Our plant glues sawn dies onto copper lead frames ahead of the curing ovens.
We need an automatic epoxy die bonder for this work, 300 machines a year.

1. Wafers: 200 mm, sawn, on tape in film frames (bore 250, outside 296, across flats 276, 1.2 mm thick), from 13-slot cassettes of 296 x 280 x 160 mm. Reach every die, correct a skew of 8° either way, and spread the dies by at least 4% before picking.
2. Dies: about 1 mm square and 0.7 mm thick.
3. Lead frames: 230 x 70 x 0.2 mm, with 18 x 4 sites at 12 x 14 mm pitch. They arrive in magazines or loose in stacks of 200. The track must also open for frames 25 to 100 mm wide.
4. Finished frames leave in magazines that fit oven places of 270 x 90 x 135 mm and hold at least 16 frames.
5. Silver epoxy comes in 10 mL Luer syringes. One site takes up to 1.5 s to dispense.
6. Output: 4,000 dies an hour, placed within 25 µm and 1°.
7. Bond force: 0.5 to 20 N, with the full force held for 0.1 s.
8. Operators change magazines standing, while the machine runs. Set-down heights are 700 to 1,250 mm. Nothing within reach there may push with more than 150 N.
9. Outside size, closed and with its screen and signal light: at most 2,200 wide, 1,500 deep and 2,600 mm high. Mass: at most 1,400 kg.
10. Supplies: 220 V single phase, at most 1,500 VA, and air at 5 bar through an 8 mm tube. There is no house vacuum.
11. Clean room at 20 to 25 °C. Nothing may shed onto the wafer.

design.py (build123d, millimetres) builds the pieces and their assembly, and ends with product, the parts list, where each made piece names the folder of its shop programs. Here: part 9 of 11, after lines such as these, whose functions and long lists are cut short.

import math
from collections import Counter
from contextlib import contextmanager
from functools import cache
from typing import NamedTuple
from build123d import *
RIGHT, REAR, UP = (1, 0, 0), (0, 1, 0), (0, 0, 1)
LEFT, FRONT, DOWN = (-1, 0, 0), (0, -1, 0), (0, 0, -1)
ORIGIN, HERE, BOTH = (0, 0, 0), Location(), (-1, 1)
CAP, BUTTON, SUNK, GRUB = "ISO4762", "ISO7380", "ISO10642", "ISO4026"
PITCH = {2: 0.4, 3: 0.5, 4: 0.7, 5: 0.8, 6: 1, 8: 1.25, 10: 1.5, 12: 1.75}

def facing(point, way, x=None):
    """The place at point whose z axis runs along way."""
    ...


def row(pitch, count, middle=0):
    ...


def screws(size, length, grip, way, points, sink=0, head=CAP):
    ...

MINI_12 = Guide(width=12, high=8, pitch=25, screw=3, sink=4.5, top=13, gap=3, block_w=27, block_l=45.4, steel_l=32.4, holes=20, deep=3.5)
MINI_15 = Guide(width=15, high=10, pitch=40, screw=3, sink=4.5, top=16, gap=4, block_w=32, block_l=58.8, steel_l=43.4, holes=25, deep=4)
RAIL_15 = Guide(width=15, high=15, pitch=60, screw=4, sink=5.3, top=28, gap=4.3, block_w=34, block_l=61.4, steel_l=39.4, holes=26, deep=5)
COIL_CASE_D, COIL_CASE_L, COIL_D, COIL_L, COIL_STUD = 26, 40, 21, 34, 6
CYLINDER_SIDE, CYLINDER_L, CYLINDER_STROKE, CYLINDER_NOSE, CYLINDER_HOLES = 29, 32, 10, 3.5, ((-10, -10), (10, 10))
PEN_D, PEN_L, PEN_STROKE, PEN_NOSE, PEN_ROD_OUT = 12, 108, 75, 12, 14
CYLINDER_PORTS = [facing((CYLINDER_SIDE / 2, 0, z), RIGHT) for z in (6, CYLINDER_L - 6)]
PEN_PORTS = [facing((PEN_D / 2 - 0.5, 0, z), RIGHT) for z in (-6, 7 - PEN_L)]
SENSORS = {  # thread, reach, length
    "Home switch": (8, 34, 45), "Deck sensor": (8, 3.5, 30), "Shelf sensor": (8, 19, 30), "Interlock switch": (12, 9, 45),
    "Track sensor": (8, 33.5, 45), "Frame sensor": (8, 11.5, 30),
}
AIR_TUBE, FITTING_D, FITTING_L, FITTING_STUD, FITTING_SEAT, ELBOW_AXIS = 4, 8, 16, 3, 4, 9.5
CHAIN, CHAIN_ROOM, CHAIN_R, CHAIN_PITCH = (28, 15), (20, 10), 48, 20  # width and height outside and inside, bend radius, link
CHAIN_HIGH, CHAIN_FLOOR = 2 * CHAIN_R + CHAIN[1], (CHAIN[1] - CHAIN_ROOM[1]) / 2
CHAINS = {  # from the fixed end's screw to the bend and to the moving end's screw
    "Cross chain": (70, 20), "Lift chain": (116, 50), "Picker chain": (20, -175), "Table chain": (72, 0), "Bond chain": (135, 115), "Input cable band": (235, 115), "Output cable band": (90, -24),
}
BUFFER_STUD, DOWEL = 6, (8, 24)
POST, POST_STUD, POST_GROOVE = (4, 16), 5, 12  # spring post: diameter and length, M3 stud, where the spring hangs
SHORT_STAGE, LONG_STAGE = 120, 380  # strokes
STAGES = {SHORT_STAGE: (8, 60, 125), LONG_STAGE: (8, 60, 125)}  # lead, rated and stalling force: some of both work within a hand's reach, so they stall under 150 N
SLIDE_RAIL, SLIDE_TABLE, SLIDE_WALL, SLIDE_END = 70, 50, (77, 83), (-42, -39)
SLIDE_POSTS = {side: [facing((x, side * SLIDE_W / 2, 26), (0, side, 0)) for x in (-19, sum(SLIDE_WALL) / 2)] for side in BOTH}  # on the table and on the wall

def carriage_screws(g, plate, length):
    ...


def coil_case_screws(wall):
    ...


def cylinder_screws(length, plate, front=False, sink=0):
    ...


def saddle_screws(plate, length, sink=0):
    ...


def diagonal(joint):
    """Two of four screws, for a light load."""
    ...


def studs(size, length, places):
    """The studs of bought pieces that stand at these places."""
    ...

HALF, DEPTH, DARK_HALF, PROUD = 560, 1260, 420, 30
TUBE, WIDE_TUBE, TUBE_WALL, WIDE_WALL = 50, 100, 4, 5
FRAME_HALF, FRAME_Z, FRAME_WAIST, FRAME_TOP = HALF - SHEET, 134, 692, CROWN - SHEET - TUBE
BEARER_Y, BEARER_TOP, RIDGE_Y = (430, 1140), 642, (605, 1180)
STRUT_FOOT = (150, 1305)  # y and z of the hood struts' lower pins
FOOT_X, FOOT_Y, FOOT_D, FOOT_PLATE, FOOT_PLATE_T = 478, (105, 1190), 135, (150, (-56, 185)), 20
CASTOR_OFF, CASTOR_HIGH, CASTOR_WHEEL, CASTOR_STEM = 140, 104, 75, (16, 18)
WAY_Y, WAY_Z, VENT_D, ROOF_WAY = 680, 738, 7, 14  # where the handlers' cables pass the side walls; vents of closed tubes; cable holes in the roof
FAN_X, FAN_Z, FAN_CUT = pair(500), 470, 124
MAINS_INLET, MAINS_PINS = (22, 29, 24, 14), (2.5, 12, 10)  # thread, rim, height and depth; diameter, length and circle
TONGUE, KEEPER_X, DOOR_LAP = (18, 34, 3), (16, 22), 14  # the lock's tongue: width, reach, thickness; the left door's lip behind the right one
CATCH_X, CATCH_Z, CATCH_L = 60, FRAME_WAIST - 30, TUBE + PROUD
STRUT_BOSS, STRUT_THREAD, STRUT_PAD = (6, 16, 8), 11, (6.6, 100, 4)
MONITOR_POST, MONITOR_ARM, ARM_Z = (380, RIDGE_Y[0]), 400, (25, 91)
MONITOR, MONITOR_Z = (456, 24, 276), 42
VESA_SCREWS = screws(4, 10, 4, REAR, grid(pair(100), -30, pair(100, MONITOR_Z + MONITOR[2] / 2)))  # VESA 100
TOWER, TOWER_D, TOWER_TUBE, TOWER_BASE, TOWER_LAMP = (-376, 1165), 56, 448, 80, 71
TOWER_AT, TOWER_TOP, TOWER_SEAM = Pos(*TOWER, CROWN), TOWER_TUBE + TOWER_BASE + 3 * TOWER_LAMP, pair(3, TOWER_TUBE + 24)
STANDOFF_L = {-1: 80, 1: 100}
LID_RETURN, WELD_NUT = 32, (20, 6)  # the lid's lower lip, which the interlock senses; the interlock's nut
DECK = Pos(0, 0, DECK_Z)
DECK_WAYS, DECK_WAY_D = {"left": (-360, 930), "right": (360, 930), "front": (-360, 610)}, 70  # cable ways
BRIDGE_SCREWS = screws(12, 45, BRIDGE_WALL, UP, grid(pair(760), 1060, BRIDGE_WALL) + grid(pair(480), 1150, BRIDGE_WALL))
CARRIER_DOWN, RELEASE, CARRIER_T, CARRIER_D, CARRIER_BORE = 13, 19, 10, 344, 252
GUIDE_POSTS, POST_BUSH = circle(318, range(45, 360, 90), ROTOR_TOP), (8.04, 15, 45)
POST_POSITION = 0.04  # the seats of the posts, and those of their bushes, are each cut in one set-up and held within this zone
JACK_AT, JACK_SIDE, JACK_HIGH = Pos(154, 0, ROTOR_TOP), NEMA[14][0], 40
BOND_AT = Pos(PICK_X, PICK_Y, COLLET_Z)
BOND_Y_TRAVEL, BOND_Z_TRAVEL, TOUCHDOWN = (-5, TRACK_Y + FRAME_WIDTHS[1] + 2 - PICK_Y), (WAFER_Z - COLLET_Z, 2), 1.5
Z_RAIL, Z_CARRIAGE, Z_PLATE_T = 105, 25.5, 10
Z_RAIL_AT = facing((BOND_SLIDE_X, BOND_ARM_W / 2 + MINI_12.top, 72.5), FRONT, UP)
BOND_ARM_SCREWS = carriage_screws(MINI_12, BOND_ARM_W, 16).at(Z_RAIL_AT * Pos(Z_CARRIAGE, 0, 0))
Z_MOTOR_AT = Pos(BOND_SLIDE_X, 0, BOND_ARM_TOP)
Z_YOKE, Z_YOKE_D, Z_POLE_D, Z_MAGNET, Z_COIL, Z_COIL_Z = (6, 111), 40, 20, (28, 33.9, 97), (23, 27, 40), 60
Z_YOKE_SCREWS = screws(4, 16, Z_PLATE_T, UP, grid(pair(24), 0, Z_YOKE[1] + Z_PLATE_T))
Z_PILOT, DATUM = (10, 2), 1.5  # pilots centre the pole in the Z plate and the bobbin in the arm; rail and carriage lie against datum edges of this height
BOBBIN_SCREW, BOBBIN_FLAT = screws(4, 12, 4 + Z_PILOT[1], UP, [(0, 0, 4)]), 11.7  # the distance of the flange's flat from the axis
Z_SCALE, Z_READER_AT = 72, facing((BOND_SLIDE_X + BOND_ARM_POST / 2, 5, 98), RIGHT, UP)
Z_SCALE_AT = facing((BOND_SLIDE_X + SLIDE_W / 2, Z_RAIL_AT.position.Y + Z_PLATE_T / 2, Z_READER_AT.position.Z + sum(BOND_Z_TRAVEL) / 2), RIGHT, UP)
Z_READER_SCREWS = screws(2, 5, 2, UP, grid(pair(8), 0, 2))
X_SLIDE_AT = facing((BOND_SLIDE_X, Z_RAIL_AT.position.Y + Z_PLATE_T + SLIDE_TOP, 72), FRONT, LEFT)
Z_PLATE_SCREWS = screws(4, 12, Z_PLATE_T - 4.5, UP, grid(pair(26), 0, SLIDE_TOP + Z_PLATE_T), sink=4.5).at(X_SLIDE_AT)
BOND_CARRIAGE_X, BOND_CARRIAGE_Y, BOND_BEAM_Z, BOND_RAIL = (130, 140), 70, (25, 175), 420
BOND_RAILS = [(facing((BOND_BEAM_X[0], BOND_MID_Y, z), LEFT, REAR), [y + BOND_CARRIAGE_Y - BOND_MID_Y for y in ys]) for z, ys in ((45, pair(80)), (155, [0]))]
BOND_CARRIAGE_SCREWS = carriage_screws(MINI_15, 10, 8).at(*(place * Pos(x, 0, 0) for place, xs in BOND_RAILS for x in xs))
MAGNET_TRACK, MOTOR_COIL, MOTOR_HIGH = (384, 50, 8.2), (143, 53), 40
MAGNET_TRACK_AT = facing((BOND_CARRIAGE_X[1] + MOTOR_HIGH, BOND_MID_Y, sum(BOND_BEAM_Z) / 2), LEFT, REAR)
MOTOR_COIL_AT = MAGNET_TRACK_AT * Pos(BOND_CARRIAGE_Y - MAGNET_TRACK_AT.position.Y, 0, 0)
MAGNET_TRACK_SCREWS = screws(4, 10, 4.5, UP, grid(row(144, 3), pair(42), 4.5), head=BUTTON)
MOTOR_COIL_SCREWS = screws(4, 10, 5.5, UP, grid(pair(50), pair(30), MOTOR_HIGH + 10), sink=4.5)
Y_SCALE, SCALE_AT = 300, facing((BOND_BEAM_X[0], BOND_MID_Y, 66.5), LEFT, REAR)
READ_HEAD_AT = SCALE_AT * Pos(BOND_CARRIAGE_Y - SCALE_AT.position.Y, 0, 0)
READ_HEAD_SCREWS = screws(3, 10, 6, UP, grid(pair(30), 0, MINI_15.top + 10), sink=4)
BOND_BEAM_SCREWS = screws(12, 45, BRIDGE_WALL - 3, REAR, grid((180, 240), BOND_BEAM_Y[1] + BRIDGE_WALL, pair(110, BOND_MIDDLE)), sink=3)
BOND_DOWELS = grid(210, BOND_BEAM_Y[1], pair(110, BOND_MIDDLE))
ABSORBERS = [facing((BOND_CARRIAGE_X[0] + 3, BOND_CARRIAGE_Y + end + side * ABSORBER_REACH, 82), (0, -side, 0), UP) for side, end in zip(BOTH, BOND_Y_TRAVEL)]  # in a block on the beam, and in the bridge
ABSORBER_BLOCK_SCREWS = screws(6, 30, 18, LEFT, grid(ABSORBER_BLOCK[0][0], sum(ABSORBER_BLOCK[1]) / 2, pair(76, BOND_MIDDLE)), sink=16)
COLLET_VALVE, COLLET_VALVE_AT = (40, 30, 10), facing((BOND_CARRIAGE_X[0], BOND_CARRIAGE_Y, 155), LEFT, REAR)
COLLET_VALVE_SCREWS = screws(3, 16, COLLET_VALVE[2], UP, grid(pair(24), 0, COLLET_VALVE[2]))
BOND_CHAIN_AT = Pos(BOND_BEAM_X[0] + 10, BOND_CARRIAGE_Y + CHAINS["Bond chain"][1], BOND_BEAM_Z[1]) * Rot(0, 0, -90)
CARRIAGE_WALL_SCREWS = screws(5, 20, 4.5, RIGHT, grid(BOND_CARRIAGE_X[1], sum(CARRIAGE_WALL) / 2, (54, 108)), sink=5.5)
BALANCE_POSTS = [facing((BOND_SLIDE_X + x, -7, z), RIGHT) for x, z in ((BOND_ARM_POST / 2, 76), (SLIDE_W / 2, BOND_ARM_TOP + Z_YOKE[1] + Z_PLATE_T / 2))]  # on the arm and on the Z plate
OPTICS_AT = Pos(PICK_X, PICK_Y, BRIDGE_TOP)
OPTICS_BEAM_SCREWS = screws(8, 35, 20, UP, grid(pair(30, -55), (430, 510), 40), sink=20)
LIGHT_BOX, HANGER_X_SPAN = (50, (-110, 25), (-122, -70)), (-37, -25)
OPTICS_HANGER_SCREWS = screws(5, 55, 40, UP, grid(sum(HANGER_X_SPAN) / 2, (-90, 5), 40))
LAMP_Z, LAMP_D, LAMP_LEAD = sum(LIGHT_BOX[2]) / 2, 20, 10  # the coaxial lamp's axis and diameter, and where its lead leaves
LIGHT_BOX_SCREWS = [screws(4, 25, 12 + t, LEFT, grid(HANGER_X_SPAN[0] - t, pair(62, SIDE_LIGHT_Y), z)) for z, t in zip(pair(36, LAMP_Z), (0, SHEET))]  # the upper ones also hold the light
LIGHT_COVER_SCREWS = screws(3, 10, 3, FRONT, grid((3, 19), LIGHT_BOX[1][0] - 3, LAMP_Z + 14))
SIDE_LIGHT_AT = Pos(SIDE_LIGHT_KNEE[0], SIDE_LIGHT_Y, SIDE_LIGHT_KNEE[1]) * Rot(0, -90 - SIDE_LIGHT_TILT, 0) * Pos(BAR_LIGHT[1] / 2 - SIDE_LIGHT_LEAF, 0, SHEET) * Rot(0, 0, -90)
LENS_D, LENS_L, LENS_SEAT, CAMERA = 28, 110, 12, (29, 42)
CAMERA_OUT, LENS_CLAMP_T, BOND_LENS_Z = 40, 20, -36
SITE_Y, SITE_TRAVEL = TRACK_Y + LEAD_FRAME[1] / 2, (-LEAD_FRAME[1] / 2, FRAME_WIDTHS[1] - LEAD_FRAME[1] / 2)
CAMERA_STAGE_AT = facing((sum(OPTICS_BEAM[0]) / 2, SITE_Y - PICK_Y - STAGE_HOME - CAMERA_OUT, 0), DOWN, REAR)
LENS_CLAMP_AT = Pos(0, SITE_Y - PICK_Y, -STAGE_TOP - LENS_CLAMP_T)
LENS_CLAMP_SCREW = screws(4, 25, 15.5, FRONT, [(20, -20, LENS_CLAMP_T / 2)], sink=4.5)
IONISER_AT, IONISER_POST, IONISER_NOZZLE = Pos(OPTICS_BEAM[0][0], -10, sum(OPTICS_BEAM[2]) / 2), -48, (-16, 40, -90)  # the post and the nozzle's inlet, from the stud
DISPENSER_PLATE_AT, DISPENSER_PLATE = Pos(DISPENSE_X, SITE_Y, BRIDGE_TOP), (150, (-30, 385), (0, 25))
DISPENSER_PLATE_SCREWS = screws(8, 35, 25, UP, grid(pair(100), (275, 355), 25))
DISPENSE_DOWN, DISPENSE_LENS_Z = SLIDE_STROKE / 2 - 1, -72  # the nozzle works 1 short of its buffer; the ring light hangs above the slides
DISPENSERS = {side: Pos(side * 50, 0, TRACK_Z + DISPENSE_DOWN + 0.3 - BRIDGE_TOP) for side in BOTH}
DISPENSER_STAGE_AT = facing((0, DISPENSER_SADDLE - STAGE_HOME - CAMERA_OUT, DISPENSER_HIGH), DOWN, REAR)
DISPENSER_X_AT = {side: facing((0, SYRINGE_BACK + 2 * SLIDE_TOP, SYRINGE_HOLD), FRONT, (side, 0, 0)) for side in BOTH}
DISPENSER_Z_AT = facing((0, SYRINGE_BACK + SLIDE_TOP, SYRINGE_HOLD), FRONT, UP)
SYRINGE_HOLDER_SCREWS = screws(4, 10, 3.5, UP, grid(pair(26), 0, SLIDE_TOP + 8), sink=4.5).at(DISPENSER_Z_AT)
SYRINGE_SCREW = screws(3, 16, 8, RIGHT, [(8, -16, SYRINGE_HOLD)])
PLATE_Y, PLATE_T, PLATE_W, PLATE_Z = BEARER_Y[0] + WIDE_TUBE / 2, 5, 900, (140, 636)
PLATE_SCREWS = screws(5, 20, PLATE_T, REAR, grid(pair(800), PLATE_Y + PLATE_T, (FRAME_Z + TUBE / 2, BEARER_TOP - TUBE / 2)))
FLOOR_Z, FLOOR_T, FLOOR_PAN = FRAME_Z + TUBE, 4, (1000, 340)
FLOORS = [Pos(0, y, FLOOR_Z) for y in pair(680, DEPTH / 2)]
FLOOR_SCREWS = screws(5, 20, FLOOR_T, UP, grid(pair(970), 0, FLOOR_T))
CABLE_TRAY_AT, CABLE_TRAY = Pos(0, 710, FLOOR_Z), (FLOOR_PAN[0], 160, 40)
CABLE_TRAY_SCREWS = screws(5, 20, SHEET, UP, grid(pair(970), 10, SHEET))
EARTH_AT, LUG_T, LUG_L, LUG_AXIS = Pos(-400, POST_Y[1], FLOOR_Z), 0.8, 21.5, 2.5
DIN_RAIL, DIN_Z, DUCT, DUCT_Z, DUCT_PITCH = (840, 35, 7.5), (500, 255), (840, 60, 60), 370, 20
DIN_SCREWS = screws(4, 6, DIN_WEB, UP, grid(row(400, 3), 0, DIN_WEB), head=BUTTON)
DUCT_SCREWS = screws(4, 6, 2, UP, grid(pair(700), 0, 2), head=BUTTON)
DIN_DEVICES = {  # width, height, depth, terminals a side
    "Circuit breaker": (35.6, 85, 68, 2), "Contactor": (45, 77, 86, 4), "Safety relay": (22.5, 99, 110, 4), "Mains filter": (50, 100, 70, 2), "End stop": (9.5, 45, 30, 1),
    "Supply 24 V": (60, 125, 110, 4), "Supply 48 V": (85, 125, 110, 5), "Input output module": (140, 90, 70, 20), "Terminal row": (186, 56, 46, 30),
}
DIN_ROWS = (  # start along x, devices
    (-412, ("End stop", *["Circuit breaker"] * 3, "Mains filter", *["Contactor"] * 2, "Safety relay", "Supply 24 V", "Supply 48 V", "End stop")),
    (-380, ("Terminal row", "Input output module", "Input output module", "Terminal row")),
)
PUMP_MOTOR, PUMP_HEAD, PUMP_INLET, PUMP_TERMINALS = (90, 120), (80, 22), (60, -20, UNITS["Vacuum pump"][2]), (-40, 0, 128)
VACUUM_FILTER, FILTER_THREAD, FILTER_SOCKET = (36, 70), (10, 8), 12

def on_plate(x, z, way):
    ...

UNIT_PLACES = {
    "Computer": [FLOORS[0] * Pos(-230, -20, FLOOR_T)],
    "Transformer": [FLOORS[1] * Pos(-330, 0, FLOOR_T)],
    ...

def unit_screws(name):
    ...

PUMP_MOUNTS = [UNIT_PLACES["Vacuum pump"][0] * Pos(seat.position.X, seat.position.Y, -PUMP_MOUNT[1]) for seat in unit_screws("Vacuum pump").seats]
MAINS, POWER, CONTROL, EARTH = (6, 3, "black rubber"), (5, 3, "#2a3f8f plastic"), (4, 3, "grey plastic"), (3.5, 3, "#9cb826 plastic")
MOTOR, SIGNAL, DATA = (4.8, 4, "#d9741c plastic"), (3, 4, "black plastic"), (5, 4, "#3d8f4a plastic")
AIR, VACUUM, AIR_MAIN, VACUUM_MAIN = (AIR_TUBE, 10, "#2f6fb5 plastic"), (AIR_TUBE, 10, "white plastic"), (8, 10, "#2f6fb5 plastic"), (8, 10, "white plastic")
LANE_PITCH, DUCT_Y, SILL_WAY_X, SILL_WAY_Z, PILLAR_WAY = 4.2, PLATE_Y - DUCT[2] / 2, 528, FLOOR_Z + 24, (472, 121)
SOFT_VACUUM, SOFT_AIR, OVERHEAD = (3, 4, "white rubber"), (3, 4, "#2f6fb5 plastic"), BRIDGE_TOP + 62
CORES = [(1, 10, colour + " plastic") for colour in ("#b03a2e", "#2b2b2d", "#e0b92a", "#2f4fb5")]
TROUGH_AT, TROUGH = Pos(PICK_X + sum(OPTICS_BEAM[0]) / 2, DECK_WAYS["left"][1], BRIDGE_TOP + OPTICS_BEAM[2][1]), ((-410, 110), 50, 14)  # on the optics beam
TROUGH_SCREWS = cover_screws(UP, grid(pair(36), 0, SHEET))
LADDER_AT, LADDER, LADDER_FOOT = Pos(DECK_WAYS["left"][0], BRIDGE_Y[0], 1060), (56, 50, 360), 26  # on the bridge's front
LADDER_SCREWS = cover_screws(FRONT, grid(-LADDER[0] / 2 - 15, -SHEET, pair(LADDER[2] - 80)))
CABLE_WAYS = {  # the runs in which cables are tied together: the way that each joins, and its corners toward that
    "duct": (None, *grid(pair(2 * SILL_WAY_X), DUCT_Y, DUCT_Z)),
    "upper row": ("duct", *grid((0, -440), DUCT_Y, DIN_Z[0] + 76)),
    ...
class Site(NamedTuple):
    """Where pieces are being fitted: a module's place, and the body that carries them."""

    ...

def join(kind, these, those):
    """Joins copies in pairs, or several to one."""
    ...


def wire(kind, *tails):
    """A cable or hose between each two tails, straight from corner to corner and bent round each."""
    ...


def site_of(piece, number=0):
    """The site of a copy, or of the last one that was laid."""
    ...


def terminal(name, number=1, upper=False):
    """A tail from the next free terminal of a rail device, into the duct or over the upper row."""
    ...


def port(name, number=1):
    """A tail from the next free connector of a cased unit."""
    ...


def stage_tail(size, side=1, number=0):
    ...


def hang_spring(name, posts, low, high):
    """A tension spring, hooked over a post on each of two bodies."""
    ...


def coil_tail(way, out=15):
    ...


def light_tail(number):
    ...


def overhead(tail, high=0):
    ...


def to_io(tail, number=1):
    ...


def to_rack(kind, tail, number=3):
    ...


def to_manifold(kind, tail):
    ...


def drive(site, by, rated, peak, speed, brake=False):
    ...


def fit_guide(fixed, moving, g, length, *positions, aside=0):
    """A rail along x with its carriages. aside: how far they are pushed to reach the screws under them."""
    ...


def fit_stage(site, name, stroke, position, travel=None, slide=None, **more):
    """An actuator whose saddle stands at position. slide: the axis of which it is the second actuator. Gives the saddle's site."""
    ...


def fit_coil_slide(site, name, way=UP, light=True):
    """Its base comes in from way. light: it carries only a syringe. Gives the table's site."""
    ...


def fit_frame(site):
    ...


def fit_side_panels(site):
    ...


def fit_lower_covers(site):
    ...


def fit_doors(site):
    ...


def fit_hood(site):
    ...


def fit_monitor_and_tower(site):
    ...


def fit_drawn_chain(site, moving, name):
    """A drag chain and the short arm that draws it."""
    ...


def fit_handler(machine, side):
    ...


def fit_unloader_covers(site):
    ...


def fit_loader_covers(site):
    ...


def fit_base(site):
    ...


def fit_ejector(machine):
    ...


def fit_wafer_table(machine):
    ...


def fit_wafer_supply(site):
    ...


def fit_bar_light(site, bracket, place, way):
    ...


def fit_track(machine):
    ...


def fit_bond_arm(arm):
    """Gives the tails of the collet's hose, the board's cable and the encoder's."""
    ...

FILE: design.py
def fit_bond_head(machine):
    site = machine.at(BOND_AT)
    across = site.slide("bond y", REAR, BOND_Y_TRAVEL, MOTOR_COIL_AT.position)
    with site.group("bond head", path=[[0, -DOWEL[1] / 2 - 2, 0], [-10, 0, 50], [0, -1100, 0]]):
        beam = site.put("Bond beam")
        for place, positions in BOND_RAILS:
            fit_guide(site.at(place), across, MINI_15, BOND_RAIL, *positions, aside=50)
        drive(across, site.step(site.lay("Magnet track", MAGNET_TRACK_AT) + across.lay("Motor coil", MOTOR_COIL_AT), LEFT), 120, 240, 3000)
        joint = MAGNET_TRACK_SCREWS.at(MAGNET_TRACK_AT)
        site.screw(joint._replace(seats=joint.seats[2:]))
        site.screw(joint._replace(seats=joint.seats[:2]), aside={"Motor coil-1": [0, 60, 0]})
        tape = site.step(site.lay("Scale", SCALE_AT) + across.lay("Read head", READ_HEAD_AT), LEFT)
        join("glue", tape[:1], beam)
        site.put("Absorber block", way=LEFT)
        site.screw(ABSORBER_BLOCK_SCREWS)
        site.at(ABSORBERS[0]).put("Shock absorber", travel=50)
        with site.group("bond carriage", LEFT):
            across.put("Bond carriage")
            across.put("Carriage wall", way=LEFT)
            across.screw(CARRIAGE_WALL_SCREWS)
        across.screw(BOND_CARRIAGE_SCREWS, MOTOR_COIL_SCREWS.at(MOTOR_COIL_AT), READ_HEAD_SCREWS.at(READ_HEAD_AT))
        across.at(COLLET_VALVE_AT).put("Collet valve")
        across.screw(COLLET_VALVE_SCREWS.at(COLLET_VALVE_AT))
        chain = fit_drawn_chain(site.at(BOND_CHAIN_AT), across, "Bond chain")
        plate = site.on(fit_coil_slide(across.at(X_SLIDE_AT), "bond x", RIGHT, light=False))
        upright = plate.put("Z plate", way=FRONT)
        plate.screw(Z_PLATE_SCREWS)
        arm = plate.slide("bond z", UP, BOND_Z_TRAVEL, Z_MOTOR_AT.position)
        fit_guide(plate.at(Z_RAIL_AT), arm, MINI_12, Z_RAIL, Z_CARRIAGE, aside=-45)
        with site.group("bond arm", path=[[0, 0, -Z_PILOT[1] - 1], [0, -160, 0]]):
            lines = fit_bond_arm(arm)
            bobbin = arm.put("Z bobbin", Z_MOTOR_AT)
            coil = arm.put("Z coil", Z_MOTOR_AT * Pos(0, 0, Z_COIL_Z))
            join("glue", coil, bobbin)
            arm.screw(BOBBIN_SCREW.at(Z_MOTOR_AT), travel=120)
            with site.group("z stator"):
                yoke = plate.put("Z yoke", Z_MOTOR_AT)
                join("press", plate.put("Z pole", Z_MOTOR_AT, way=DOWN), yoke)
                join("glue", plate.put("Z magnet", Z_MOTOR_AT * Pos(0, 0, Z_YOKE[0]), way=DOWN), yoke)
        arm.screw(BOND_ARM_SCREWS)
        plate.screw(Z_YOKE_SCREWS.at(Z_MOTOR_AT))
        # The collet spring's preload steps the coil's current; the encoder gives the height of that touchdown.
        encoder = site.step(plate.lay("Z scale", Z_SCALE_AT) + arm.lay("Z read head", Z_READER_AT), path=[[2, 0, 0], [0, -80, 0]])
        join("glue", encoder[:1], upright)
        arm.screw(Z_READER_SCREWS.at(Z_READER_AT))
        drive(arm, yoke + coil, 8, 24, 1000)  # six sections of 110 turns, three phases in star, in 0.4 T rms give 21 N an ampere
        hang_spring("Balance spring", BALANCE_POSTS, arm, plate)  # 4.7 to 8.9 N lift the arm's 4.2 when the power is off; 410 MPa in the coils at most
    site.screw(BOND_BEAM_SCREWS)
    leads = [arm.at(Z_MOTOR_AT).tail((x, -12.6, Z_COIL_Z), DOWN, 85).on(arm).via(y=x - 36, x=100) for x in row(1.4, 3)]
    wire_bond_head(across, chain, lines + leads)


def wire_bond_head(carriage, chain, lines):
    """The arm's lines loop to the carriage's front edge, where its hose ends on the valve; all others rise behind the carriage's wall into the drag chain, in three layers."""
    hose, *front = (tail.on(carriage).to((113, y - 20, 60), (113, y - 20, 160), (135, y, 172), (124, 40 + y, 190)) for tail, y in zip(lines, (-21, -17.5, -14, -11, -9.5, -8)))
    valve, (length, _, high) = site_of("Collet valve"), COLLET_VALVE
    wire(SOFT_VACUUM, hose, valve.tail((-length / 2, 0, high / 2), LEFT))
    supplies = [valve.tail((length / 2, v, high / 2), RIGHT, 22 + v).on(carriage) for v in row(8, 3)]
    z_encoder = site_of("Z read head").tail((8, -12, 7), RIGHT, 30).on(carriage).to((118, 22, 150), (124, 36, 190))
    x_coil = coil_tail(LEFT).on(carriage).via(y=125, x=124)
    y_encoder = site_of("Read head").tail((19, 0, 9), RIGHT, 52).on(carriage).via(x=124)
    y_coil = site_of("Motor coil").tail((58, -MOTOR_COIL[1] / 2, 35), FRONT, 14).on(carriage).via(x=124)
    kinds = (SOFT_VACUUM, SOFT_AIR, SIGNAL, SIGNAL, SIGNAL, SIGNAL, *CORES[:3], SIGNAL, SIGNAL, MOTOR)
    lanes = [(across, inward) for across, count in ((-8, 3), (-4.5, 3), (-1.5, 3), (1.5, 2), (6.5, 1)) for inward in row(3.2, count)]
    for kind, tail, (across, inward) in zip(kinds, (*supplies, z_encoder, *front, x_coil, y_encoder, y_coil), lanes):
        tail = tail.to((124, 135 + across, 190)).on(chain.on(carriage)).via(z=CHAIN_HIGH - CHAIN[1] / 2 - inward, y=across).chained(chain, "Bond chain", across, inward=inward)
        tail = tail.on(Site()).via(y=DECK_WAYS["right"][1]).into("beam")
        if kind in (SOFT_VACUUM, SOFT_AIR):
            to_manifold(kind, tail)
        else:
            to_rack(kind, tail, 1)


def fit_optics(machine):
    site, top = machine.at(OPTICS_AT), LIGHT_BOX[2][1]
    with site.group("optics", path=[[0, 0, 20], [0, -1200, 0]]):
        site.put("Optics beam")
        saddle = fit_stage(site.at(CAMERA_STAGE_AT), "bond camera", SHORT_STAGE, CAMERA_OUT, SITE_TRAVEL)
        clamp = site.on(saddle).at(LENS_CLAMP_AT)
        holder = clamp.put("Lens clamp", way=DOWN)
        saddle.screw(diagonal(saddle_screws(LENS_CLAMP_T, 25)))
        join("clamp", clamp.put("Camera", Pos(0, 0, BOND_LENS_Z)), holder)
        clamp.screw(LENS_CLAMP_SCREW)
        clamp.put("Ring light", Pos(0, 0, BOND_LENS_Z), way=DOWN)
        site.put("Optics hanger", way=DOWN)
        box = site.put("Light box", way=RIGHT)
        site.screw(LIGHT_BOX_SCREWS[0])
        fit_bar_light(site, "Side light bracket", SIDE_LIGHT_AT, LEFT)
        site.screw(LIGHT_BOX_SCREWS[1])
        join("glue", site.put("Beam splitter", Pos(0, 0, LAMP_Z)) + site.put("Coaxial lamp", facing((0, LIGHT_BOX[1][0], LAMP_Z), REAR), way=FRONT), box)
        site.put("Light cover", way=FRONT)
        site.put("Wafer camera", Pos(0, 0, top - LENS_SEAT))
        site.screw(OPTICS_HANGER_SCREWS, LIGHT_COVER_SCREWS)
        site.screw(screws(4, 10, 0, REAR, [(0, LENS_D / 2 + 10, top - LENS_SEAT / 2)], head=GRUB))
        site.put("Ioniser", IONISER_AT, way=LEFT)
    site.screw(OPTICS_BEAM_SCREWS)
    nozzle = site.at(IONISER_AT * Pos(*IONISER_NOZZLE))
    to_manifold(AIR, overhead(nozzle.tail(out=30).to((-40, 0, 80))))
    to_rack(MOTOR, overhead(stage_tail("Short", -1)), 1)
    lamp = site.tail((0, LIGHT_BOX[1][0] + LAMP_LEAD, LAMP_Z + LAMP_D / 2), out=40).via(x=30)
    for tail in (nozzle.tail((0, 7, -14), REAR, 28), light_tail(3).on(site).via(z=-40, x=-110), lamp):
        to_io(overhead(tail))


def fit_dispensers(machine):
    site = machine.at(DISPENSER_PLATE_AT)
    with site.group("dispensers", path=[[0, 0, 60], [0, -1200, 0]]):
        site.put("Dispenser plate")
        for side, name in zip(BOTH, ("left dispenser", "right dispenser")):
            unit = site.at(DISPENSERS[side])
            saddle = fit_stage(unit.at(DISPENSER_STAGE_AT), name + " y", SHORT_STAGE, CAMERA_OUT, SITE_TRAVEL)
            unit.on(saddle).put("Dispenser angle", way=DOWN)
            saddle.screw(diagonal(saddle_screws(10, 16)))
            to_rack(MOTOR, overhead(stage_tail("Short", side)), 2)
            across = fit_coil_slide(unit.on(saddle).at(DISPENSER_X_AT[side]), name + " x")
            to_rack(SIGNAL, overhead(coil_tail((side, 0, 0)), 40), 2)
            slide = unit.on(across).at(DISPENSER_Z_AT)
            table = fit_coil_slide(slide, name + " z")
            hang_spring("Return spring", SLIDE_POSTS[-side], table, slide)  # 2.5 to 3.6 N lift the syringe when the power is off
            to_rack(SIGNAL, overhead(coil_tail((-0.8 * side, -0.6, 0), 40), 40), 2)
            down = unit.on(table)
            holder = down.put("Syringe holder", way=FRONT)
            down.screw(SYRINGE_HOLDER_SCREWS)
            join("clamp", down.put("Syringe", way=DOWN), holder)
            down.screw(SYRINGE_SCREW)
            hose = overhead(down.tail((0, 0, 130), out=35).to((70 * side, -45, 165)), 20)
            wire(AIR, hose, port("Dispense controller", 1 + (side > 0)).via(z=CABLE_WAYS["rack"][1][2]).into("rack"))
        site.put("Camera", Pos(0, 0, DISPENSE_LENS_Z))
        site.screw(screws(4, 10, 0, FRONT, [(0, -LENS_D / 2 - 10, DISPENSER_PLATE[2][1] / 2)], head=GRUB))
        site.put("Ring light", Pos(0, 0, DISPENSE_LENS_Z), way=DOWN)
    site.screw(DISPENSER_PLATE_SCREWS)
    machine.put("Cable trough", TROUGH_AT)
    machine.screw(TROUGH_SCREWS.at(TROUGH_AT))


def wire_cameras(site):
    for k, camera in enumerate((site_of("Camera", 1), site_of("Wafer camera"), site_of("Camera", 2))):
        wire(DATA, overhead(camera.tail((0, 0, LENS_L + CAMERA[1])), 62 - 8 * k), computer())
    for k, way in ((1, RIGHT), (2, FRONT)):
        to_io(overhead(site_of("Ring light", k).tail(Vector(way) * 22, way)))


def fit_bridge(site):
    deck = site.at(DECK)
    with site.group("bridge", path=[[0, 0, DOWEL[1] / 2 + 2], [0, 300, 0]]):
        bridge = deck.put("Bridge")
        join("press", site.at(BOND_AT).put("Dowel", *(facing((x, y + DOWEL[1] / 2, z), FRONT) for x, y, z in BOND_DOWELS), way=FRONT), bridge)
        site.at(BOND_AT * ABSORBERS[1]).put("Shock absorber")
        site.put("Cable ladder", LADDER_AT, way=FRONT)
        site.screw(LADDER_SCREWS.at(LADDER_AT))
    deck.screw(BRIDGE_SCREWS)


def fit_services(site):
    def mount(*names):
        for name in names:
            for place in UNIT_PLACES[name]:
                site.at(place).put(name)
                site.at(place).screw(unit_screws(name))

    with site.group("electrical plate", path=[[0, 140, 0], [0, 0, 600], [1200, 0, 0]]):
        site.put("Mounting plate", Pos(0, PLATE_Y, 0))
        for z, (x, devices) in zip(DIN_Z, DIN_ROWS):
            row_site = site.at(on_plate(0, z, FRONT))
            din = row_site.put("DIN rail")
            row_site.screw(DIN_SCREWS)
            for name in devices:
                join("snap", row_site.put(name, Pos(x + DIN_DEVICES[name][0] / 2, 0, 0)), din)
                x += DIN_DEVICES[name][0] + 2
        duct = site.at(on_plate(0, DUCT_Z, FRONT))
        trough = duct.put("Wiring duct")
        duct.screw(DUCT_SCREWS)
        join("snap", duct.put("Duct lid"), trough)
        mount("Motion rack", "Servo drive", "Valve manifold", "Air service unit")
    site.screw(PLATE_SCREWS, path=[[0, 260, 0], [0, 0, 130], [0, 800, 0]])
    site.put("Floor pan", FLOORS[0], way=FRONT, travel=30)
    site.put("Cable tray", CABLE_TRAY_AT, path=[[0, 0, 30], [0, 700, 0]])
    site.put("Floor pan", FLOORS[1], path=[[0, 0, 30], [0, 500, 0]])
    site.screw(FLOOR_SCREWS.at(*FLOORS), CABLE_TRAY_SCREWS.at(CABLE_TRAY_AT))
    site.put("Pump mount", *PUMP_MOUNTS)
    mount("Computer", "Transformer", "Vacuum pump", "Dispense controller")
    site_of("Vacuum pump").put("Vacuum filter", Pos(*PUMP_INLET), travel=FILTER_THREAD[1] + 1)


def wire_supplies(site):
    def rear(piece, behind, x=0):
        return site_of(piece).tail((x, 0, -behind), DOWN, 40).on(site)

    def lug(number):
        return site_of("Ring terminal", number).tail((LUG_L, 0, LUG_AXIS), RIGHT).on(site)

    def floor_unit(name):
        return port(name).via(y=CABLE_WAYS["mains"][1][1]).into("mains")

    wire(MAINS, rear("Mains inlet", MAINS_INLET[3], 4).via(y=DEPTH - 86, x=-4), rear("Main switch", 46, -4))
    wire(EARTH, rear("Mains inlet", MAINS_INLET[3], -5).via(z=FLOOR_Z + 16), lug(1), lug(2).via(y=1170, x=-SILL_WAY_X).into("mains"), terminal("Terminal row"))
    wire(MAINS, rear("Main switch", 46, 4).via(y=CABLE_WAYS["mains"][1][1]).into("mains"), terminal("Circuit breaker", 1, True))
    wire(MAINS, terminal("Circuit breaker", 1), terminal("Mains filter"), terminal("Mains filter", 1, True), floor_unit("Transformer"))
    wire(MAINS, floor_unit("Transformer"), terminal("Circuit breaker", 2, True), terminal("Circuit breaker", 2, True), terminal("Circuit breaker", 3, True))
    wire(MAINS, terminal("Circuit breaker", 3), terminal("Contactor", 1, True), terminal("Contactor"), terminal("Contactor", 2, True))
    servos = [port("Servo drive", k).via(y=CABLE_WAYS["mains"][1][1]).into("mains") for k in (1, 2)]
    pump = site_of("Vacuum pump").tail(PUMP_TERMINALS, out=30).on(site).via(y=CABLE_WAYS["mains"][1][1]).into("mains")
    for tail in (terminal("Circuit breaker", 2), terminal("Supply 24 V"), computer(), pump, terminal("Contactor", 2), terminal("Supply 48 V"), *servos):
        wire(MAINS, terminal("Terminal row"), tail)
    for k in (1, 2, 3):
        wire(POWER, terminal("Supply 48 V", 1, True), port("Motion rack", k).into("tray"))
    wire(POWER, terminal("Supply 24 V", 1, True), terminal("Terminal row", 2))
    inlet = site_of("Air inlet").tail((0, 0, -10), DOWN, 75).on(site)
    wire(AIR_MAIN, inlet.via(x=465), port("Air service unit").via(y=850, x=465))
    wire(AIR_MAIN, port("Air service unit").via(y=640), port("Valve manifold").via(y=640))
    wire(VACUUM_MAIN, site_of("Vacuum filter").tail((0, 0, VACUUM_FILTER[1] - FILTER_SOCKET), out=95).on(site).to((200, 850, 480)), port("Valve manifold").via(y=850))
    for k in (1, 2):
        wire(AIR, port("Dispense controller", k).via(z=330, y=780), port("Valve manifold").via(y=700))


def computer():
    return port("Computer").into("pillar", -1)

def wire_controls(site):
    def panel(piece, behind, number=0):
        return site_of(piece, number).tail((0, 0, -behind), DOWN).into("pillar", -1)

    def unit(name, number=1):
        return port(name, number).into("tray")

    def from_roof(tail, side):
        return tail.on(site).via(z=1500, x=side * 501).into("post", side)

    io, terminals = "Input output module", "Terminal row"
    fans = [site_of("Fan", k + 1).tail((0, 0, -40), DOWN, 40).on(site).to((side * 440, DEPTH - 80, FAN_Z)).into("post", side) for k, side in enumerate(BOTH)]
    catches = [site.tail((side * CATCH_X, 30, CATCH_Z - 7), DOWN, 35).via(y=PILLAR_WAY[1]).into("pillar", side) for side in BOTH]
    dispense = [port("Dispense controller", k).via(y=WAY_Y).into("tray") for k in (1, 2)]
    for tail in (terminal(io), terminal(io, 2), *(terminal("Safety relay") for _ in range(3)), panel("Stop collar", 47).on(site).via(z=STRUT_FOOT[1] - 50), panel("Reset button", 30), *catches, *fans, *dispense):
        wire(CONTROL, tail, terminal(terminals, 2))
    for tail in (*(terminal("Contactor", k, True) for k in (1, 2)), port("Air service unit").via(y=WAY_Y).into("tray")):
        wire(CONTROL, terminal("Safety relay", 1, True), tail)
    wire(SIGNAL, terminal("Safety relay"), terminal("Contactor"), *(terminal("Contactor", k, True) for k in (1, 2)), terminal("Contactor", 2), terminal("Safety relay", 1, True))  # the mirror contacts
    tower = site_of("Tower stem").tail((0, 0, TOWER_TUBE), DOWN).on(site).via(z=FRAME_TOP + TUBE / 2, y=RIDGE_Y[1] - 80)
    for tail in (panel("Power lamp", 40), panel("Off button", 40), panel("On button", 40), panel("Light button", 30), from_roof(tower, -1)):
        wire(CONTROL, tail, terminal(io))
    to_manifold(CONTROL, terminal(io, 2))
    for k in (1, 2):
        wire(EARTH, panel("Wrist strap socket", 20, k), terminal(terminals))
    bus = [("Motion rack", 1), ("Motion rack", 2), ("Motion rack", 3), ("Servo drive", 1), ("Servo drive", 2)]
    wire(DATA, computer(), *(unit(*station) for station in bus for _ in BOTH), terminal(io, 2), terminal(io, 2), terminal(io))
    for station in bus:  # 24 V for the logic and the encoders
        wire(CONTROL, unit(*station), terminal(terminals, 2))
    for k in (1, 2):
        wire(DATA, computer(), port("Dispense controller", k).via(y=WAY_Y).into("tray"))
    for kind, y, tail in ((CONTROL, -2.5, terminal(terminals, 2)), (DATA, 2.5, computer())):
        arm = site_of("Monitor head").tail((0, -34, MONITOR_Z + MONITOR[2] / 2 + y), REAR, 34 + y).via(z=sum(ARM_Z) / 2).via(x=100 - MONITOR_ARM)
        wire(kind, from_roof(arm.on(site).via(x=MONITOR_POST[0], z=FRAME_TOP + TUBE / 2 + y, y=RIDGE_Y[0] + 80 + y), 1), tail)


def fit_machine():
    site = Site()
    for fit in (fit_frame, fit_services, fit_base, fit_ejector, fit_wafer_table, fit_wafer_supply, fit_track, fit_bridge, fit_bond_head, fit_optics, fit_dispensers, fit_side_panels):
        fit(site)
    for side in BOTH:
        fit_handler(site, side)
    for fit in (fit_unloader_covers, fit_loader_covers, fit_hood, fit_doors, fit_monitor_and_tower, fit_lower_covers, wire_supplies, wire_controls, wire_cameras):
        fit(site)


def dispensers(axis, value):
    return {f"{side} dispenser {axis}": value for side in ("left", "right")}


def ends(joint, value):
    return {f"{end} {joint}": value for end in ("input", "output")}


# ==================== Materials and bought units


def made(material, finish, **more):
    return {"material": material, "finish": finish, **more}


def bought(name, finish, grams, *threads, material="steel", **more):
    return {"bought": name, "material": material, "finish": finish, "grams": grams, **({"threads": sum(threads, [])} if threads else {}), **more}


def thread(d, start, end, male=False, pitch=None):
    start, end = (list(v) if isinstance(v, tuple) else [0, 0, v] for v in (start, end))
    return [{"male": male, "d": d, "pitch": pitch or PITCH[d], "from": start, "to": end}]


def tapped(s, deep, at=HERE):
    """The threads that a bought piece has for these screws."""
    ends = [[tuple(round(v, 3) for v in (at.inverse() * seat * Pos(0, 0, -z)).position) for z in (s.grip, s.grip + deep)] for seat in s.seats]
    return [thread(s.size, *end)[0] for end in ends]


def ports(places, deep):
    """The M5 air ports of a bought piece."""
    return tapped(studs(5, deep, places), deep)


def post_seats(top):
    """The tolerances of the four seats on the expander's guide posts, under a face at that height."""
    seats = [[x, y, top - CARRIER_T / 2] for x, y, _ in GUIDE_POSTS]
    return {"general": "ISO 2768-mK", "datums": [[0, JACK_AT.position.X, top], *seats[::2]], "features": [{"at": at, "size": "H7", "position": POST_POSITION} for at in seats]}


PALE, DARK = "#e2e2df paint", "#47494b paint"
TUBE_STEEL = made("mild steel S235", PALE)
PALE_SHEET, DARK_SHEET = made("steel DC01", PALE), made("steel DC01", DARK)
NITRIDED = made("nitriding steel 31CrMoV9", "steel")
GALVANISED = made("galvanised steel DX51D", "zinc steel")
IRON = made("cast iron GJL-300", "#cfc8b4 paint")
ALLOY, BLACK_ALLOY = made("aluminium 6061-T6", "aluminium"), made("aluminium 6061-T6", "black anodised aluminium")
STAINLESS, HARD_STAINLESS = made("stainless steel 304", "stainless steel"), made("stainless steel 420", "ground steel")
GUIDE_12, GUIDE_15 = "profile rail and carriage miniature 12, long, 3.72 kN", "profile rail and carriage miniature 15, long, 6.37 kN"
GUIDE_HEAVY = "profile rail and carriage 15, standard, 11.4 kN"
ACTUATOR = {stroke: f"ball screw actuator 40, stroke {stroke}, lead {lead}, with home switch and closed-loop stepper motor 0.18 N m, 48 V 1 A" for stroke, (lead, *_) in STAGES.items()}
LIFT_MOTOR = "ball screw stepper motor NEMA 23 with encoder and brake, screw 12 x 4, 1.2 N m, 48 V 2.8 A"
ELEVATOR_MOTOR = "ball screw stepper motor NEMA 23 with encoder and brake, screw 12 x 20, 0.5 N m, 48 V 1.4 A"
VOICE_COIL = "voice coil motor 26 x 40 with encoder, stroke 20, 9 N, peak 28 N, 24 V"
CYLINDER, PEN_CYLINDER = "compact air cylinder 16 x 10, non-rotating, inside thread M4, with two end sensors", "round air cylinder 10 x 75, non-rotating, with two end sensors"
SOLENOID = "rotary solenoid actuator 20 x 24, spring return, 0.05 N m, 24 V 4 W"


def rail(name, g, length):
    return bought(name, "ground steel", round(0.0068 * g.width * g.high * length), material="bearing steel")


def carriage(name, g, grams):
    return bought(name, "ground steel", grams, tapped(carriage_screws(g, 5, 10), g.deep), material="bearing steel")


FOOT = "machine mount 135, stud M20 x 1.5, 1000 kg"
HINGE, STRUT = "steel butt hinge 60 x 44, weldable", "gas spring with eyes 8/18, stroke 200, length 485, 140 N"
STOP_BUTTON = "emergency stop button 22 mm, 40 mm head, twist release, 2 NC, with yellow guard collar"
MONITOR_ARM_UNIT, MONITOR_UNIT = "monitor swing arm 400 with friction torque hinge, VESA 100", "LCD monitor 18.5 inch, 24 V 20 W"
TOWER_UNIT, LOCK_UNIT = "light tower 56 mm, 3 segments, tube 450, LED 24 V", "cam lock 19 x 30, square drive"
Z_ENCODER = "miniature optical linear encoder, tape scale 72, 0.5 um, 5 V"
BLACK_PLASTIC = "#2b2b2d plastic"


def panel_part(name, finish, grams, size, material="PA6"):
    return bought(name, finish, grams, thread(size, 0, -12, True, 1.5 if size > 19 else 1), material=material)


def panel_nut(size):
    return bought(f"panel nut M{size} x {1.5 if size > 19 else 1}", "nickel", size / 4, thread(size, 0, 4, pitch=1.5 if size > 19 else 1), material="brass")


def sensor(name, kind, finish, grams):
    d, reach, _ = SENSORS[name]
    return bought(f"{kind}, M{d} x 1 with lock nut and lead, PNP 24 V", finish, grams, thread(d, 0, -reach, True, 1), material="brass")


def drag_chain(name):
    links = round((2 * CHAINS[name][0] - CHAINS[name][1] + math.pi * CHAIN_R) / CHAIN_PITCH)
    return bought(f"drag chain 10 x 20 inside, R 48, {links} links with end brackets", "black plastic", 3.5 * links + 6, material="PA6-GF30")


def cable_band(name):
    bend, end = CHAINS[name]
    length = 10 * round((2 * bend - end + math.pi * CHAIN_R + CHAIN_PITCH) / 10)
    return bought(f"self-supporting clean-room flat cable jacket 16 x 8, expanded PTFE, ISO class 1, R {CHAIN_R}, {length} long, with end clamps", "white plastic", round(0.08 * length), material="PTFE")


def standoff(length):
    return bought(f"hexagon standoff M5 x {length}, male and female", "zinc steel", 0.66 * length, thread(5, 0, -10, True), thread(5, length, length - 12))


TABLE_SCREW, SERVO = "ground ball screw and nut 12 x 4, thread 260 long", "AC servo motor 40 square with encoder, 100 W, 0.32 N m, 230 V"
TURN_MOTOR, JACK = "stepper motor NEMA 17 x 40 with encoder, 0.42 N m, 48 V 1.7 A", "captive lead screw stepper actuator NEMA 14 with encoder, lead 0.6, stroke 19, 400 N, peak 450 N, 24 V"
SCREW_BEARING, TABLE_BEARING = "paired angular contact bearing 8 x 22 x 14", "four-point slim bearing 254 x 279.4 x 12.7, sealed, light preload"
SHAFT_MOTOR = "tubular linear motor 16 with encoders, two forcers, 10 N, peak 40 N, 48 V"
BOND_MOTOR, SCALE = "iron-core linear motor 120 N, peak 240 N, 3 A, magnet way 384", "optical linear encoder 0.1 um, tape scale 300 and read head, 5 V"
COLLET_MOTOR = "stepper motor NEMA 8 x 28 with absolute encoder, 0.016 N m, 24 V 0.2 A"
LIGHT_ALLOY, SPRING_WIRE = made("aluminium 7075-T6", "nickel"), made("spring steel", "bright steel")
GREY_PLASTIC = "light grey plastic"

PIECES = {
    "Rail 12 x 70": rail(GUIDE_12, MINI_12, SLIDE_RAIL),
    "Carriage 12": carriage(GUIDE_12, MINI_12, 54),
    "Carriage 15": carriage(GUIDE_15, MINI_15, 92),
    "Carriage 15 heavy": carriage(GUIDE_HEAVY, RAIL_15, 180),
    "Short actuator": bought(ACTUATOR[SHORT_STAGE], "black anodised aluminium", 680, material="aluminium"),
    "Short actuator screw": bought(ACTUATOR[SHORT_STAGE], "bright steel", 80),
    "Short actuator saddle": bought(ACTUATOR[SHORT_STAGE], "aluminium", 280, tapped(saddle_screws(8, 16), 10), material="aluminium"),
    "Long actuator": bought(ACTUATOR[LONG_STAGE], "black anodised aluminium", 1220, material="aluminium"),
    "Long actuator screw": bought(ACTUATOR[LONG_STAGE], "bright steel", 175),
    "Long actuator saddle": bought(ACTUATOR[LONG_STAGE], "aluminium", 280, tapped(saddle_screws(8, 16), 10), material="aluminium"),
    "Bush 6": bought("sintered bush 6 x 10 x 8", "bronze", 3, material="sintered bronze"),
    "Bush 8": bought("sintered bush 8 x 12 x 8", "bronze", 3.5, material="sintered bronze"),
    "Slide base": BLACK_ALLOY,
    "Rubber buffer": bought("self-adhesive rubber buffer 10 x 4", "black rubber", 0.4, material="rubber"),
    "Coil buffer": bought("self-adhesive ring buffer 22 x 26 x 2", "black rubber", 0.4, material="rubber PU"),
    "Slide table": ALLOY,
    "Voice coil case": bought(VOICE_COIL, "nickel", 95, tapped(coil_case_screws(6), 5)),
    "Voice coil": bought(VOICE_COIL, "copper", 25, thread(4, 0, COIL_STUD, True), material="copper"),
    "Rod foot": BLACK_ALLOY,
    "Rod head": BLACK_ALLOY,
    "Short guide rod": made("hardened shaft steel", "ground steel"),
    "Long guide rod": made("hardened shaft steel", "ground steel"),
    "Slider": ALLOY,
    "Short spine": BLACK_ALLOY,
    "Long spine": ALLOY,
    "Ball bush": bought("linear ball bush 16 x 28 x 70, long, sealed", "bright steel", 145),
    "Foot buffer": bought("ring buffer 16 x 26 x 5, 95 Shore A", "black rubber", 2, material="rubber PU"),
    "Head buffer": bought("ring buffer 16 x 26 x 20", "black rubber", 8, material="rubber PU"),
    "Lift motor": bought(LIFT_MOTOR, "black paint", 1050),
    "Short lift screw": bought(LIFT_MOTOR, "bright steel", 245),
    "Lift nut": bought(LIFT_MOTOR, "grey steel", 85),
    "Elevator motor": bought(ELEVATOR_MOTOR, "black paint", 800),
    "Short elevator screw": bought(ELEVATOR_MOTOR, "bright steel", 245),
    "Long elevator screw": bought(ELEVATOR_MOTOR, "bright steel", 360),
    "Elevator nut": bought(ELEVATOR_MOTOR, "grey steel", 85),
    "Home switch": sensor("Home switch", "inductive sensor for all metals, flush, 2 mm, long", "nickel", 18),
    "Air fitting": bought("push-in fitting M5, 4 mm tube, straight, round body", "nickel", 3, thread(5, 0, -FITTING_STUD, True), material="brass"),
    "Air elbow": bought("miniature push-in elbow M5, 4 mm tube, swivelling", "nickel", 4, thread(5, 0, -FITTING_STUD, True), material="brass"),
    "Spring post": bought("spring anchor post 4 x 16, stud M3 x 5", "stainless steel", 2, thread(3, 0, -POST_STUD, True)),
    "Compact cylinder": bought(CYLINDER, "aluminium", 55, tapped(cylinder_screws(10, 4), 8), tapped(cylinder_screws(10, 4, front=True), 8), ports(CYLINDER_PORTS, 4), material="aluminium"),
    "Compact cylinder rod": bought(CYLINDER, "chrome", 14, thread(4, CYLINDER_L + CYLINDER_NOSE, CYLINDER_L + CYLINDER_NOSE - 9)),
    "Pen cylinder": bought(PEN_CYLINDER, "stainless steel", 38, thread(10, 0, PEN_NOSE, True, 1), ports(PEN_PORTS, FITTING_STUD + 0.3)),
    "Pen cylinder rod": bought(PEN_CYLINDER, "chrome", 12, thread(4, PEN_ROD_OUT, PEN_ROD_OUT + 6, True)),
    "Jaw solenoid": bought(SOLENOID, "black paint", 55),
    "Jaw solenoid shaft": bought(SOLENOID, "bright steel", 3),
    "Jaw pad": bought("self-adhesive antistatic polyurethane grip pad 12 x 4 x 1", "black rubber", 0.06, material="rubber PU"),
    "Side sill": TUBE_STEEL,
    "Floor rail": TUBE_STEEL,
    "Front post": TUBE_STEEL,
    "Rear post": TUBE_STEEL,
    "Waist rail": TUBE_STEEL,
    "Bearer": TUBE_STEEL,
    "Base seat": TUBE_STEEL,
    "Front rail": TUBE_STEEL,
    "Rear rail": TUBE_STEEL,
    "Roof rail": TUBE_STEEL,
    "Top rail": TUBE_STEEL,
    "Rafter": TUBE_STEEL,
    "Hinge beam": TUBE_STEEL,
    "Tower beam": TUBE_STEEL,
    "Door jamb": TUBE_STEEL,
    "Strut hanger": TUBE_STEEL,
    "Foot plate": made("mild steel S235", PALE, threads=thread(20, 0, FOOT_PLATE_T, pitch=1.5)),
    "Foot": bought(FOOT, "chrome", 1500, thread(20, 58, FRAME_Z + 14, True, 1.5)),
    "Foot pad": bought(FOOT, "black rubber", 290, material="rubber NBR"),
    "Foot nut": {"bought": "ISO4035 M20x1.5"},
    "Castor": bought("low swivel machine castor 75 x 38, stem M16 x 18, 400 kg", "black paint", 950, thread(CASTOR_STEM[0], 0, CASTOR_STEM[1], True, 2)),
    "Earth stud": bought("weld stud M6 x 12, ISO 13918 PT, steel 4.8, copper plated", "copper", 2.8, thread(6, 1, 12, True), material="mild steel S235"),
    "Ring terminal": bought("tubular cable lug M6, uninsulated, 2.5 mm2", "nickel", 1.6, material="copper"),
    "Nut M6": {"bought": "ISO4032 M6"},
    "Cable sleeve": bought("flanged conduit sleeve 32 x 28 x 105", "grey plastic", 28, material="PVC"),
    "Large grommet": bought("open cable grommet, groove 32 x 1.5, bore 28, rim 38", "black rubber", 3, material="rubber"),
    "Small grommet": bought("open cable grommet, groove 14 x 1.5, bore 10, rim 20", "black rubber", 1, material="rubber"),
    "Clinch nut": {"bought": "CLINCH M4"},
    "Left upper panel": PALE_SHEET,
    "Right upper panel": PALE_SHEET,
    "Front pillar": PALE_SHEET,
    "Rear pillar": PALE_SHEET,
    "Left shoulder": PALE_SHEET,
    "Right shoulder": PALE_SHEET,
    "Outer band": PALE_SHEET,
    "Inner band": PALE_SHEET,
    "Lower panel": PALE_SHEET,
    "Rear lower panel": PALE_SHEET,
    "Rear upper panel": PALE_SHEET,
    "Roof": DARK_SHEET,
    "Roof bush": bought("cable bush 14 x 11 x 7.5", BLACK_PLASTIC, 0.5, material="PA6"),
    "Switch strip": DARK_SHEET,
    "Power lamp": panel_part("signal lamp 22 mm, yellow, LED 24 V", "#f4ee9a plastic", 25, 22),
    "Off button": panel_part("push button 22 mm, black, 1 NC, 24 V", BLACK_PLASTIC, 30, 22),
    "On button": panel_part("push button 22 mm, white, 1 NO, 24 V", "#c9cacc plastic", 30, 22),
    "Reset button": panel_part("push button 16 mm, blue, 1 NO, 24 V", "#23284f plastic", 12, 16),
    "Light button": panel_part("lit push button 16 mm, white, 1 NO, LED 24 V", "white plastic", 12, 16),
    "Wrist strap socket": panel_part("banana socket 4 mm, earthing", BLACK_PLASTIC, 5, 8, "brass"),
    "Stop collar": panel_part(STOP_BUTTON, "#e8b818 plastic", 70, 22),
    "Stop mushroom": bought(STOP_BUTTON, "#b01c12 plastic", 20, material="PA6"),
    "Panel nut M8": panel_nut(8),
    "Panel nut M16": panel_nut(16),
    "Panel nut M19": panel_nut(19),
    "Panel nut M22": panel_nut(22),
    "Left door": DARK_SHEET,
    "Right door": DARK_SHEET,
    "Fixed leaf": bought(HINGE, "grey steel", 32, material="mild steel S235"),
    "Moving leaf": bought(HINGE, "grey steel", 23, material="mild steel S235"),
    "Door pull": bought("snap-in recessed pull 116 x 52, black", BLACK_PLASTIC, 22, material="ABS"),
    "Side pull": bought("snap-in recessed pull 116 x 52, grey", "#b9b9b6 plastic", 22, material="ABS"),
    "Door catch": bought("magnetic door stop 80 long with coded safety reed switch, stud M6, 24 V", "nickel", 90, thread(6, 0, -6, True)),
    "Stay rail": DARK_SHEET,
    "Door stay": made("stainless spring steel 301", "stainless steel"),
    "Earth tab": bought("weld-on earthing tab 6.3 x 0.8 for a push-on terminal", "nickel", 0.8, material="mild steel S235"),
    "Lock": panel_part(LOCK_UNIT, "#3a3b3d paint", 35, 19, "zinc"),
    "Lock plug": bought(LOCK_UNIT, "blackened steel", 28, thread(4, -PROUD - 0.9 - TONGUE[2], 7 - PROUD)),
    "Lock tongue": made("galvanised steel DX51D", "zinc steel"),
    "Lock keeper": TUBE_STEEL,
    "Hood cheek": made("mild steel S235", DARK),
    "Hood fascia": DARK_SHEET,
    "Hood bow": DARK_SHEET,
    "Hood bar": made("mild steel S235", DARK),
    "Hood pane": made("PC ESD", "#2c2c2e plastic"),
    "Hood rest": made("acetal (POM)", "black plastic"),
    "Interlock plate": STAINLESS,
    "Interlock switch": sensor("Interlock switch", "fail-safe inductive interlock switch, two outputs, 4 mm", "yellow plastic", 30),
    "Hood handle": made("aluminium 6061-T6", "chrome"),
    "Strut tube": bought(STRUT, "black paint", 165),
    "Strut rod": bought(STRUT, "chrome", 115),
    "Strut pin": bought("shoulder screw ISO 7379 8 x 10, M6", "blackened steel", 11, thread(6, 0, -STRUT_THREAD, True)),
    "Monitor post": bought(MONITOR_ARM_UNIT, "#3c3d3f paint", 260, material="aluminium"),
    "Monitor arm": bought(MONITOR_ARM_UNIT, DARK, 1100, material="aluminium"),
    "Monitor head": bought(MONITOR_ARM_UNIT, "#3c3d3f paint", 520, material="aluminium"),
    "Monitor": bought(MONITOR_UNIT, "#3c3d3f plastic", 2000, tapped(VESA_SCREWS, 8, Pos(0, -34, MONITOR_Z + MONITOR[2] / 2)), material="ABS"),
    "Screen": bought(MONITOR_UNIT, "#ececf0 plastic", 400, material="glass"),
    "Tower stem": bought(TOWER_UNIT, "#d6d6d6 paint", 380, thread(4, TOWER_TOP, TOWER_TOP + 5, True), material="aluminium"),
    "Green lamp": bought(TOWER_UNIT, "#7fd648 plastic", 60, material="PC"),
    "Amber lamp": bought(TOWER_UNIT, "#f2c040 plastic", 60, material="PC"),
    "Red lamp": bought(TOWER_UNIT, "#a02a24 plastic", 60, material="PC"),
    "Tower cap": bought(TOWER_UNIT, "#d6d6d6 plastic", 15, thread(4, 0, 6), material="PC"),
    "Chassis": ALLOY,
    "Standoff 80": standoff(STANDOFF_L[-1]),
    "Standoff 100": standoff(STANDOFF_L[1]),
    "Slat deck": STAINLESS,
    "Deck guide": STAINLESS,
    "Feeder fingers": made("aluminium 5052-H32", "black anodised aluminium"),
    "Shelf cheek": ALLOY,
    "Output shelf": PALE_SHEET,
    "Input shelf": PALE_SHEET,
    "Fence": ALLOY,
    "Fork": ALLOY,
    "Fork back": ALLOY,
    "Fork head": ALLOY,
    "Clamp pad": made("acetal (POM)", "black plastic"),
    "Magazine": made("aluminium 6063-T6", "aluminium"),
    "Chain bracket": DARK_SHEET,
    "Cross chain": drag_chain("Cross chain"),
    "Lift chain": drag_chain("Lift chain"),
    "Deck sensor": sensor("Deck sensor", "inductive sensor for all metals, flush, 2 mm", "nickel", 14),
    "Shelf sensor": sensor("Shelf sensor", "photoelectric sensor, diffuse, 20 mm", "nickel", 14),
    "Unloader side": PALE_SHEET,
    "Unloader pan": PALE_SHEET,
    "Unloader roof": made("steel DC01", PALE, inside=DARK),
    "Unloader ledge": PALE_SHEET,
    "Unloader pane": made("PC ESD", "clear"),
    "Tray spacer": bought("weldable spacer sleeve 5.5 x 14 x 18", PALE, 18, material="mild steel S235"),
    "Mouse tray": PALE_SHEET,
    "Mouse mat": made("rubber", "black rubber"),
    "Mouse": bought("wireless optical mouse", BLACK_PLASTIC, 85, material="ABS"),
    "Loader side": PALE_SHEET,
    "Loader pan": PALE_SHEET,
    "Loader roof": made("steel DC01", PALE, inside=DARK),
    "Loader ledge": PALE_SHEET,
    "Loader band": PALE_SHEET,
    "Loader pane": made("PC ESD", "#1c1c1e plastic"),
    "Strut boss": bought("round weld nut M6, 16 x 8", PALE, 11, thread(6, 0, 8), material="mild steel S235"),
    "Strut pad": TUBE_STEEL,
    "Interlock nut": bought("round weld nut M12 x 1, 20 x 6", PALE, 10, thread(12, 0, WELD_NUT[1], pitch=1), material="mild steel S235"),
    "Lid": PALE_SHEET,
    "Lid rib": PALE_SHEET,
    "Lid bar": TUBE_STEEL,
    "Lid lug": TUBE_STEEL,
    "Lid handle": made("aluminium 6061-T6", "chrome"),
    "Picker post": ALLOY,
    "Picker adapter": ALLOY,
    "Picker bar": ALLOY,
    "Picker leg": ALLOY,
    "Chain arm": DARK_SHEET,
    "Picker chain": drag_chain("Picker chain"),
    "Suction cup": bought("vacuum cup 10, antistatic, with M5 stem", "black rubber", 3, thread(5, 0, 5, True), material="brass"),
    "Stack box": ALLOY,
    "Frame stack": bought("stack of 250 lead frames 230 x 70", "copper", 4300, material="copper", prop=True),
    "Pusher tip": made("acetal (POM)", "white plastic"),
    "Base": IRON,
    "Bridge": IRON,
    "Dowel": {"bought": "ISO2338 8x24"},
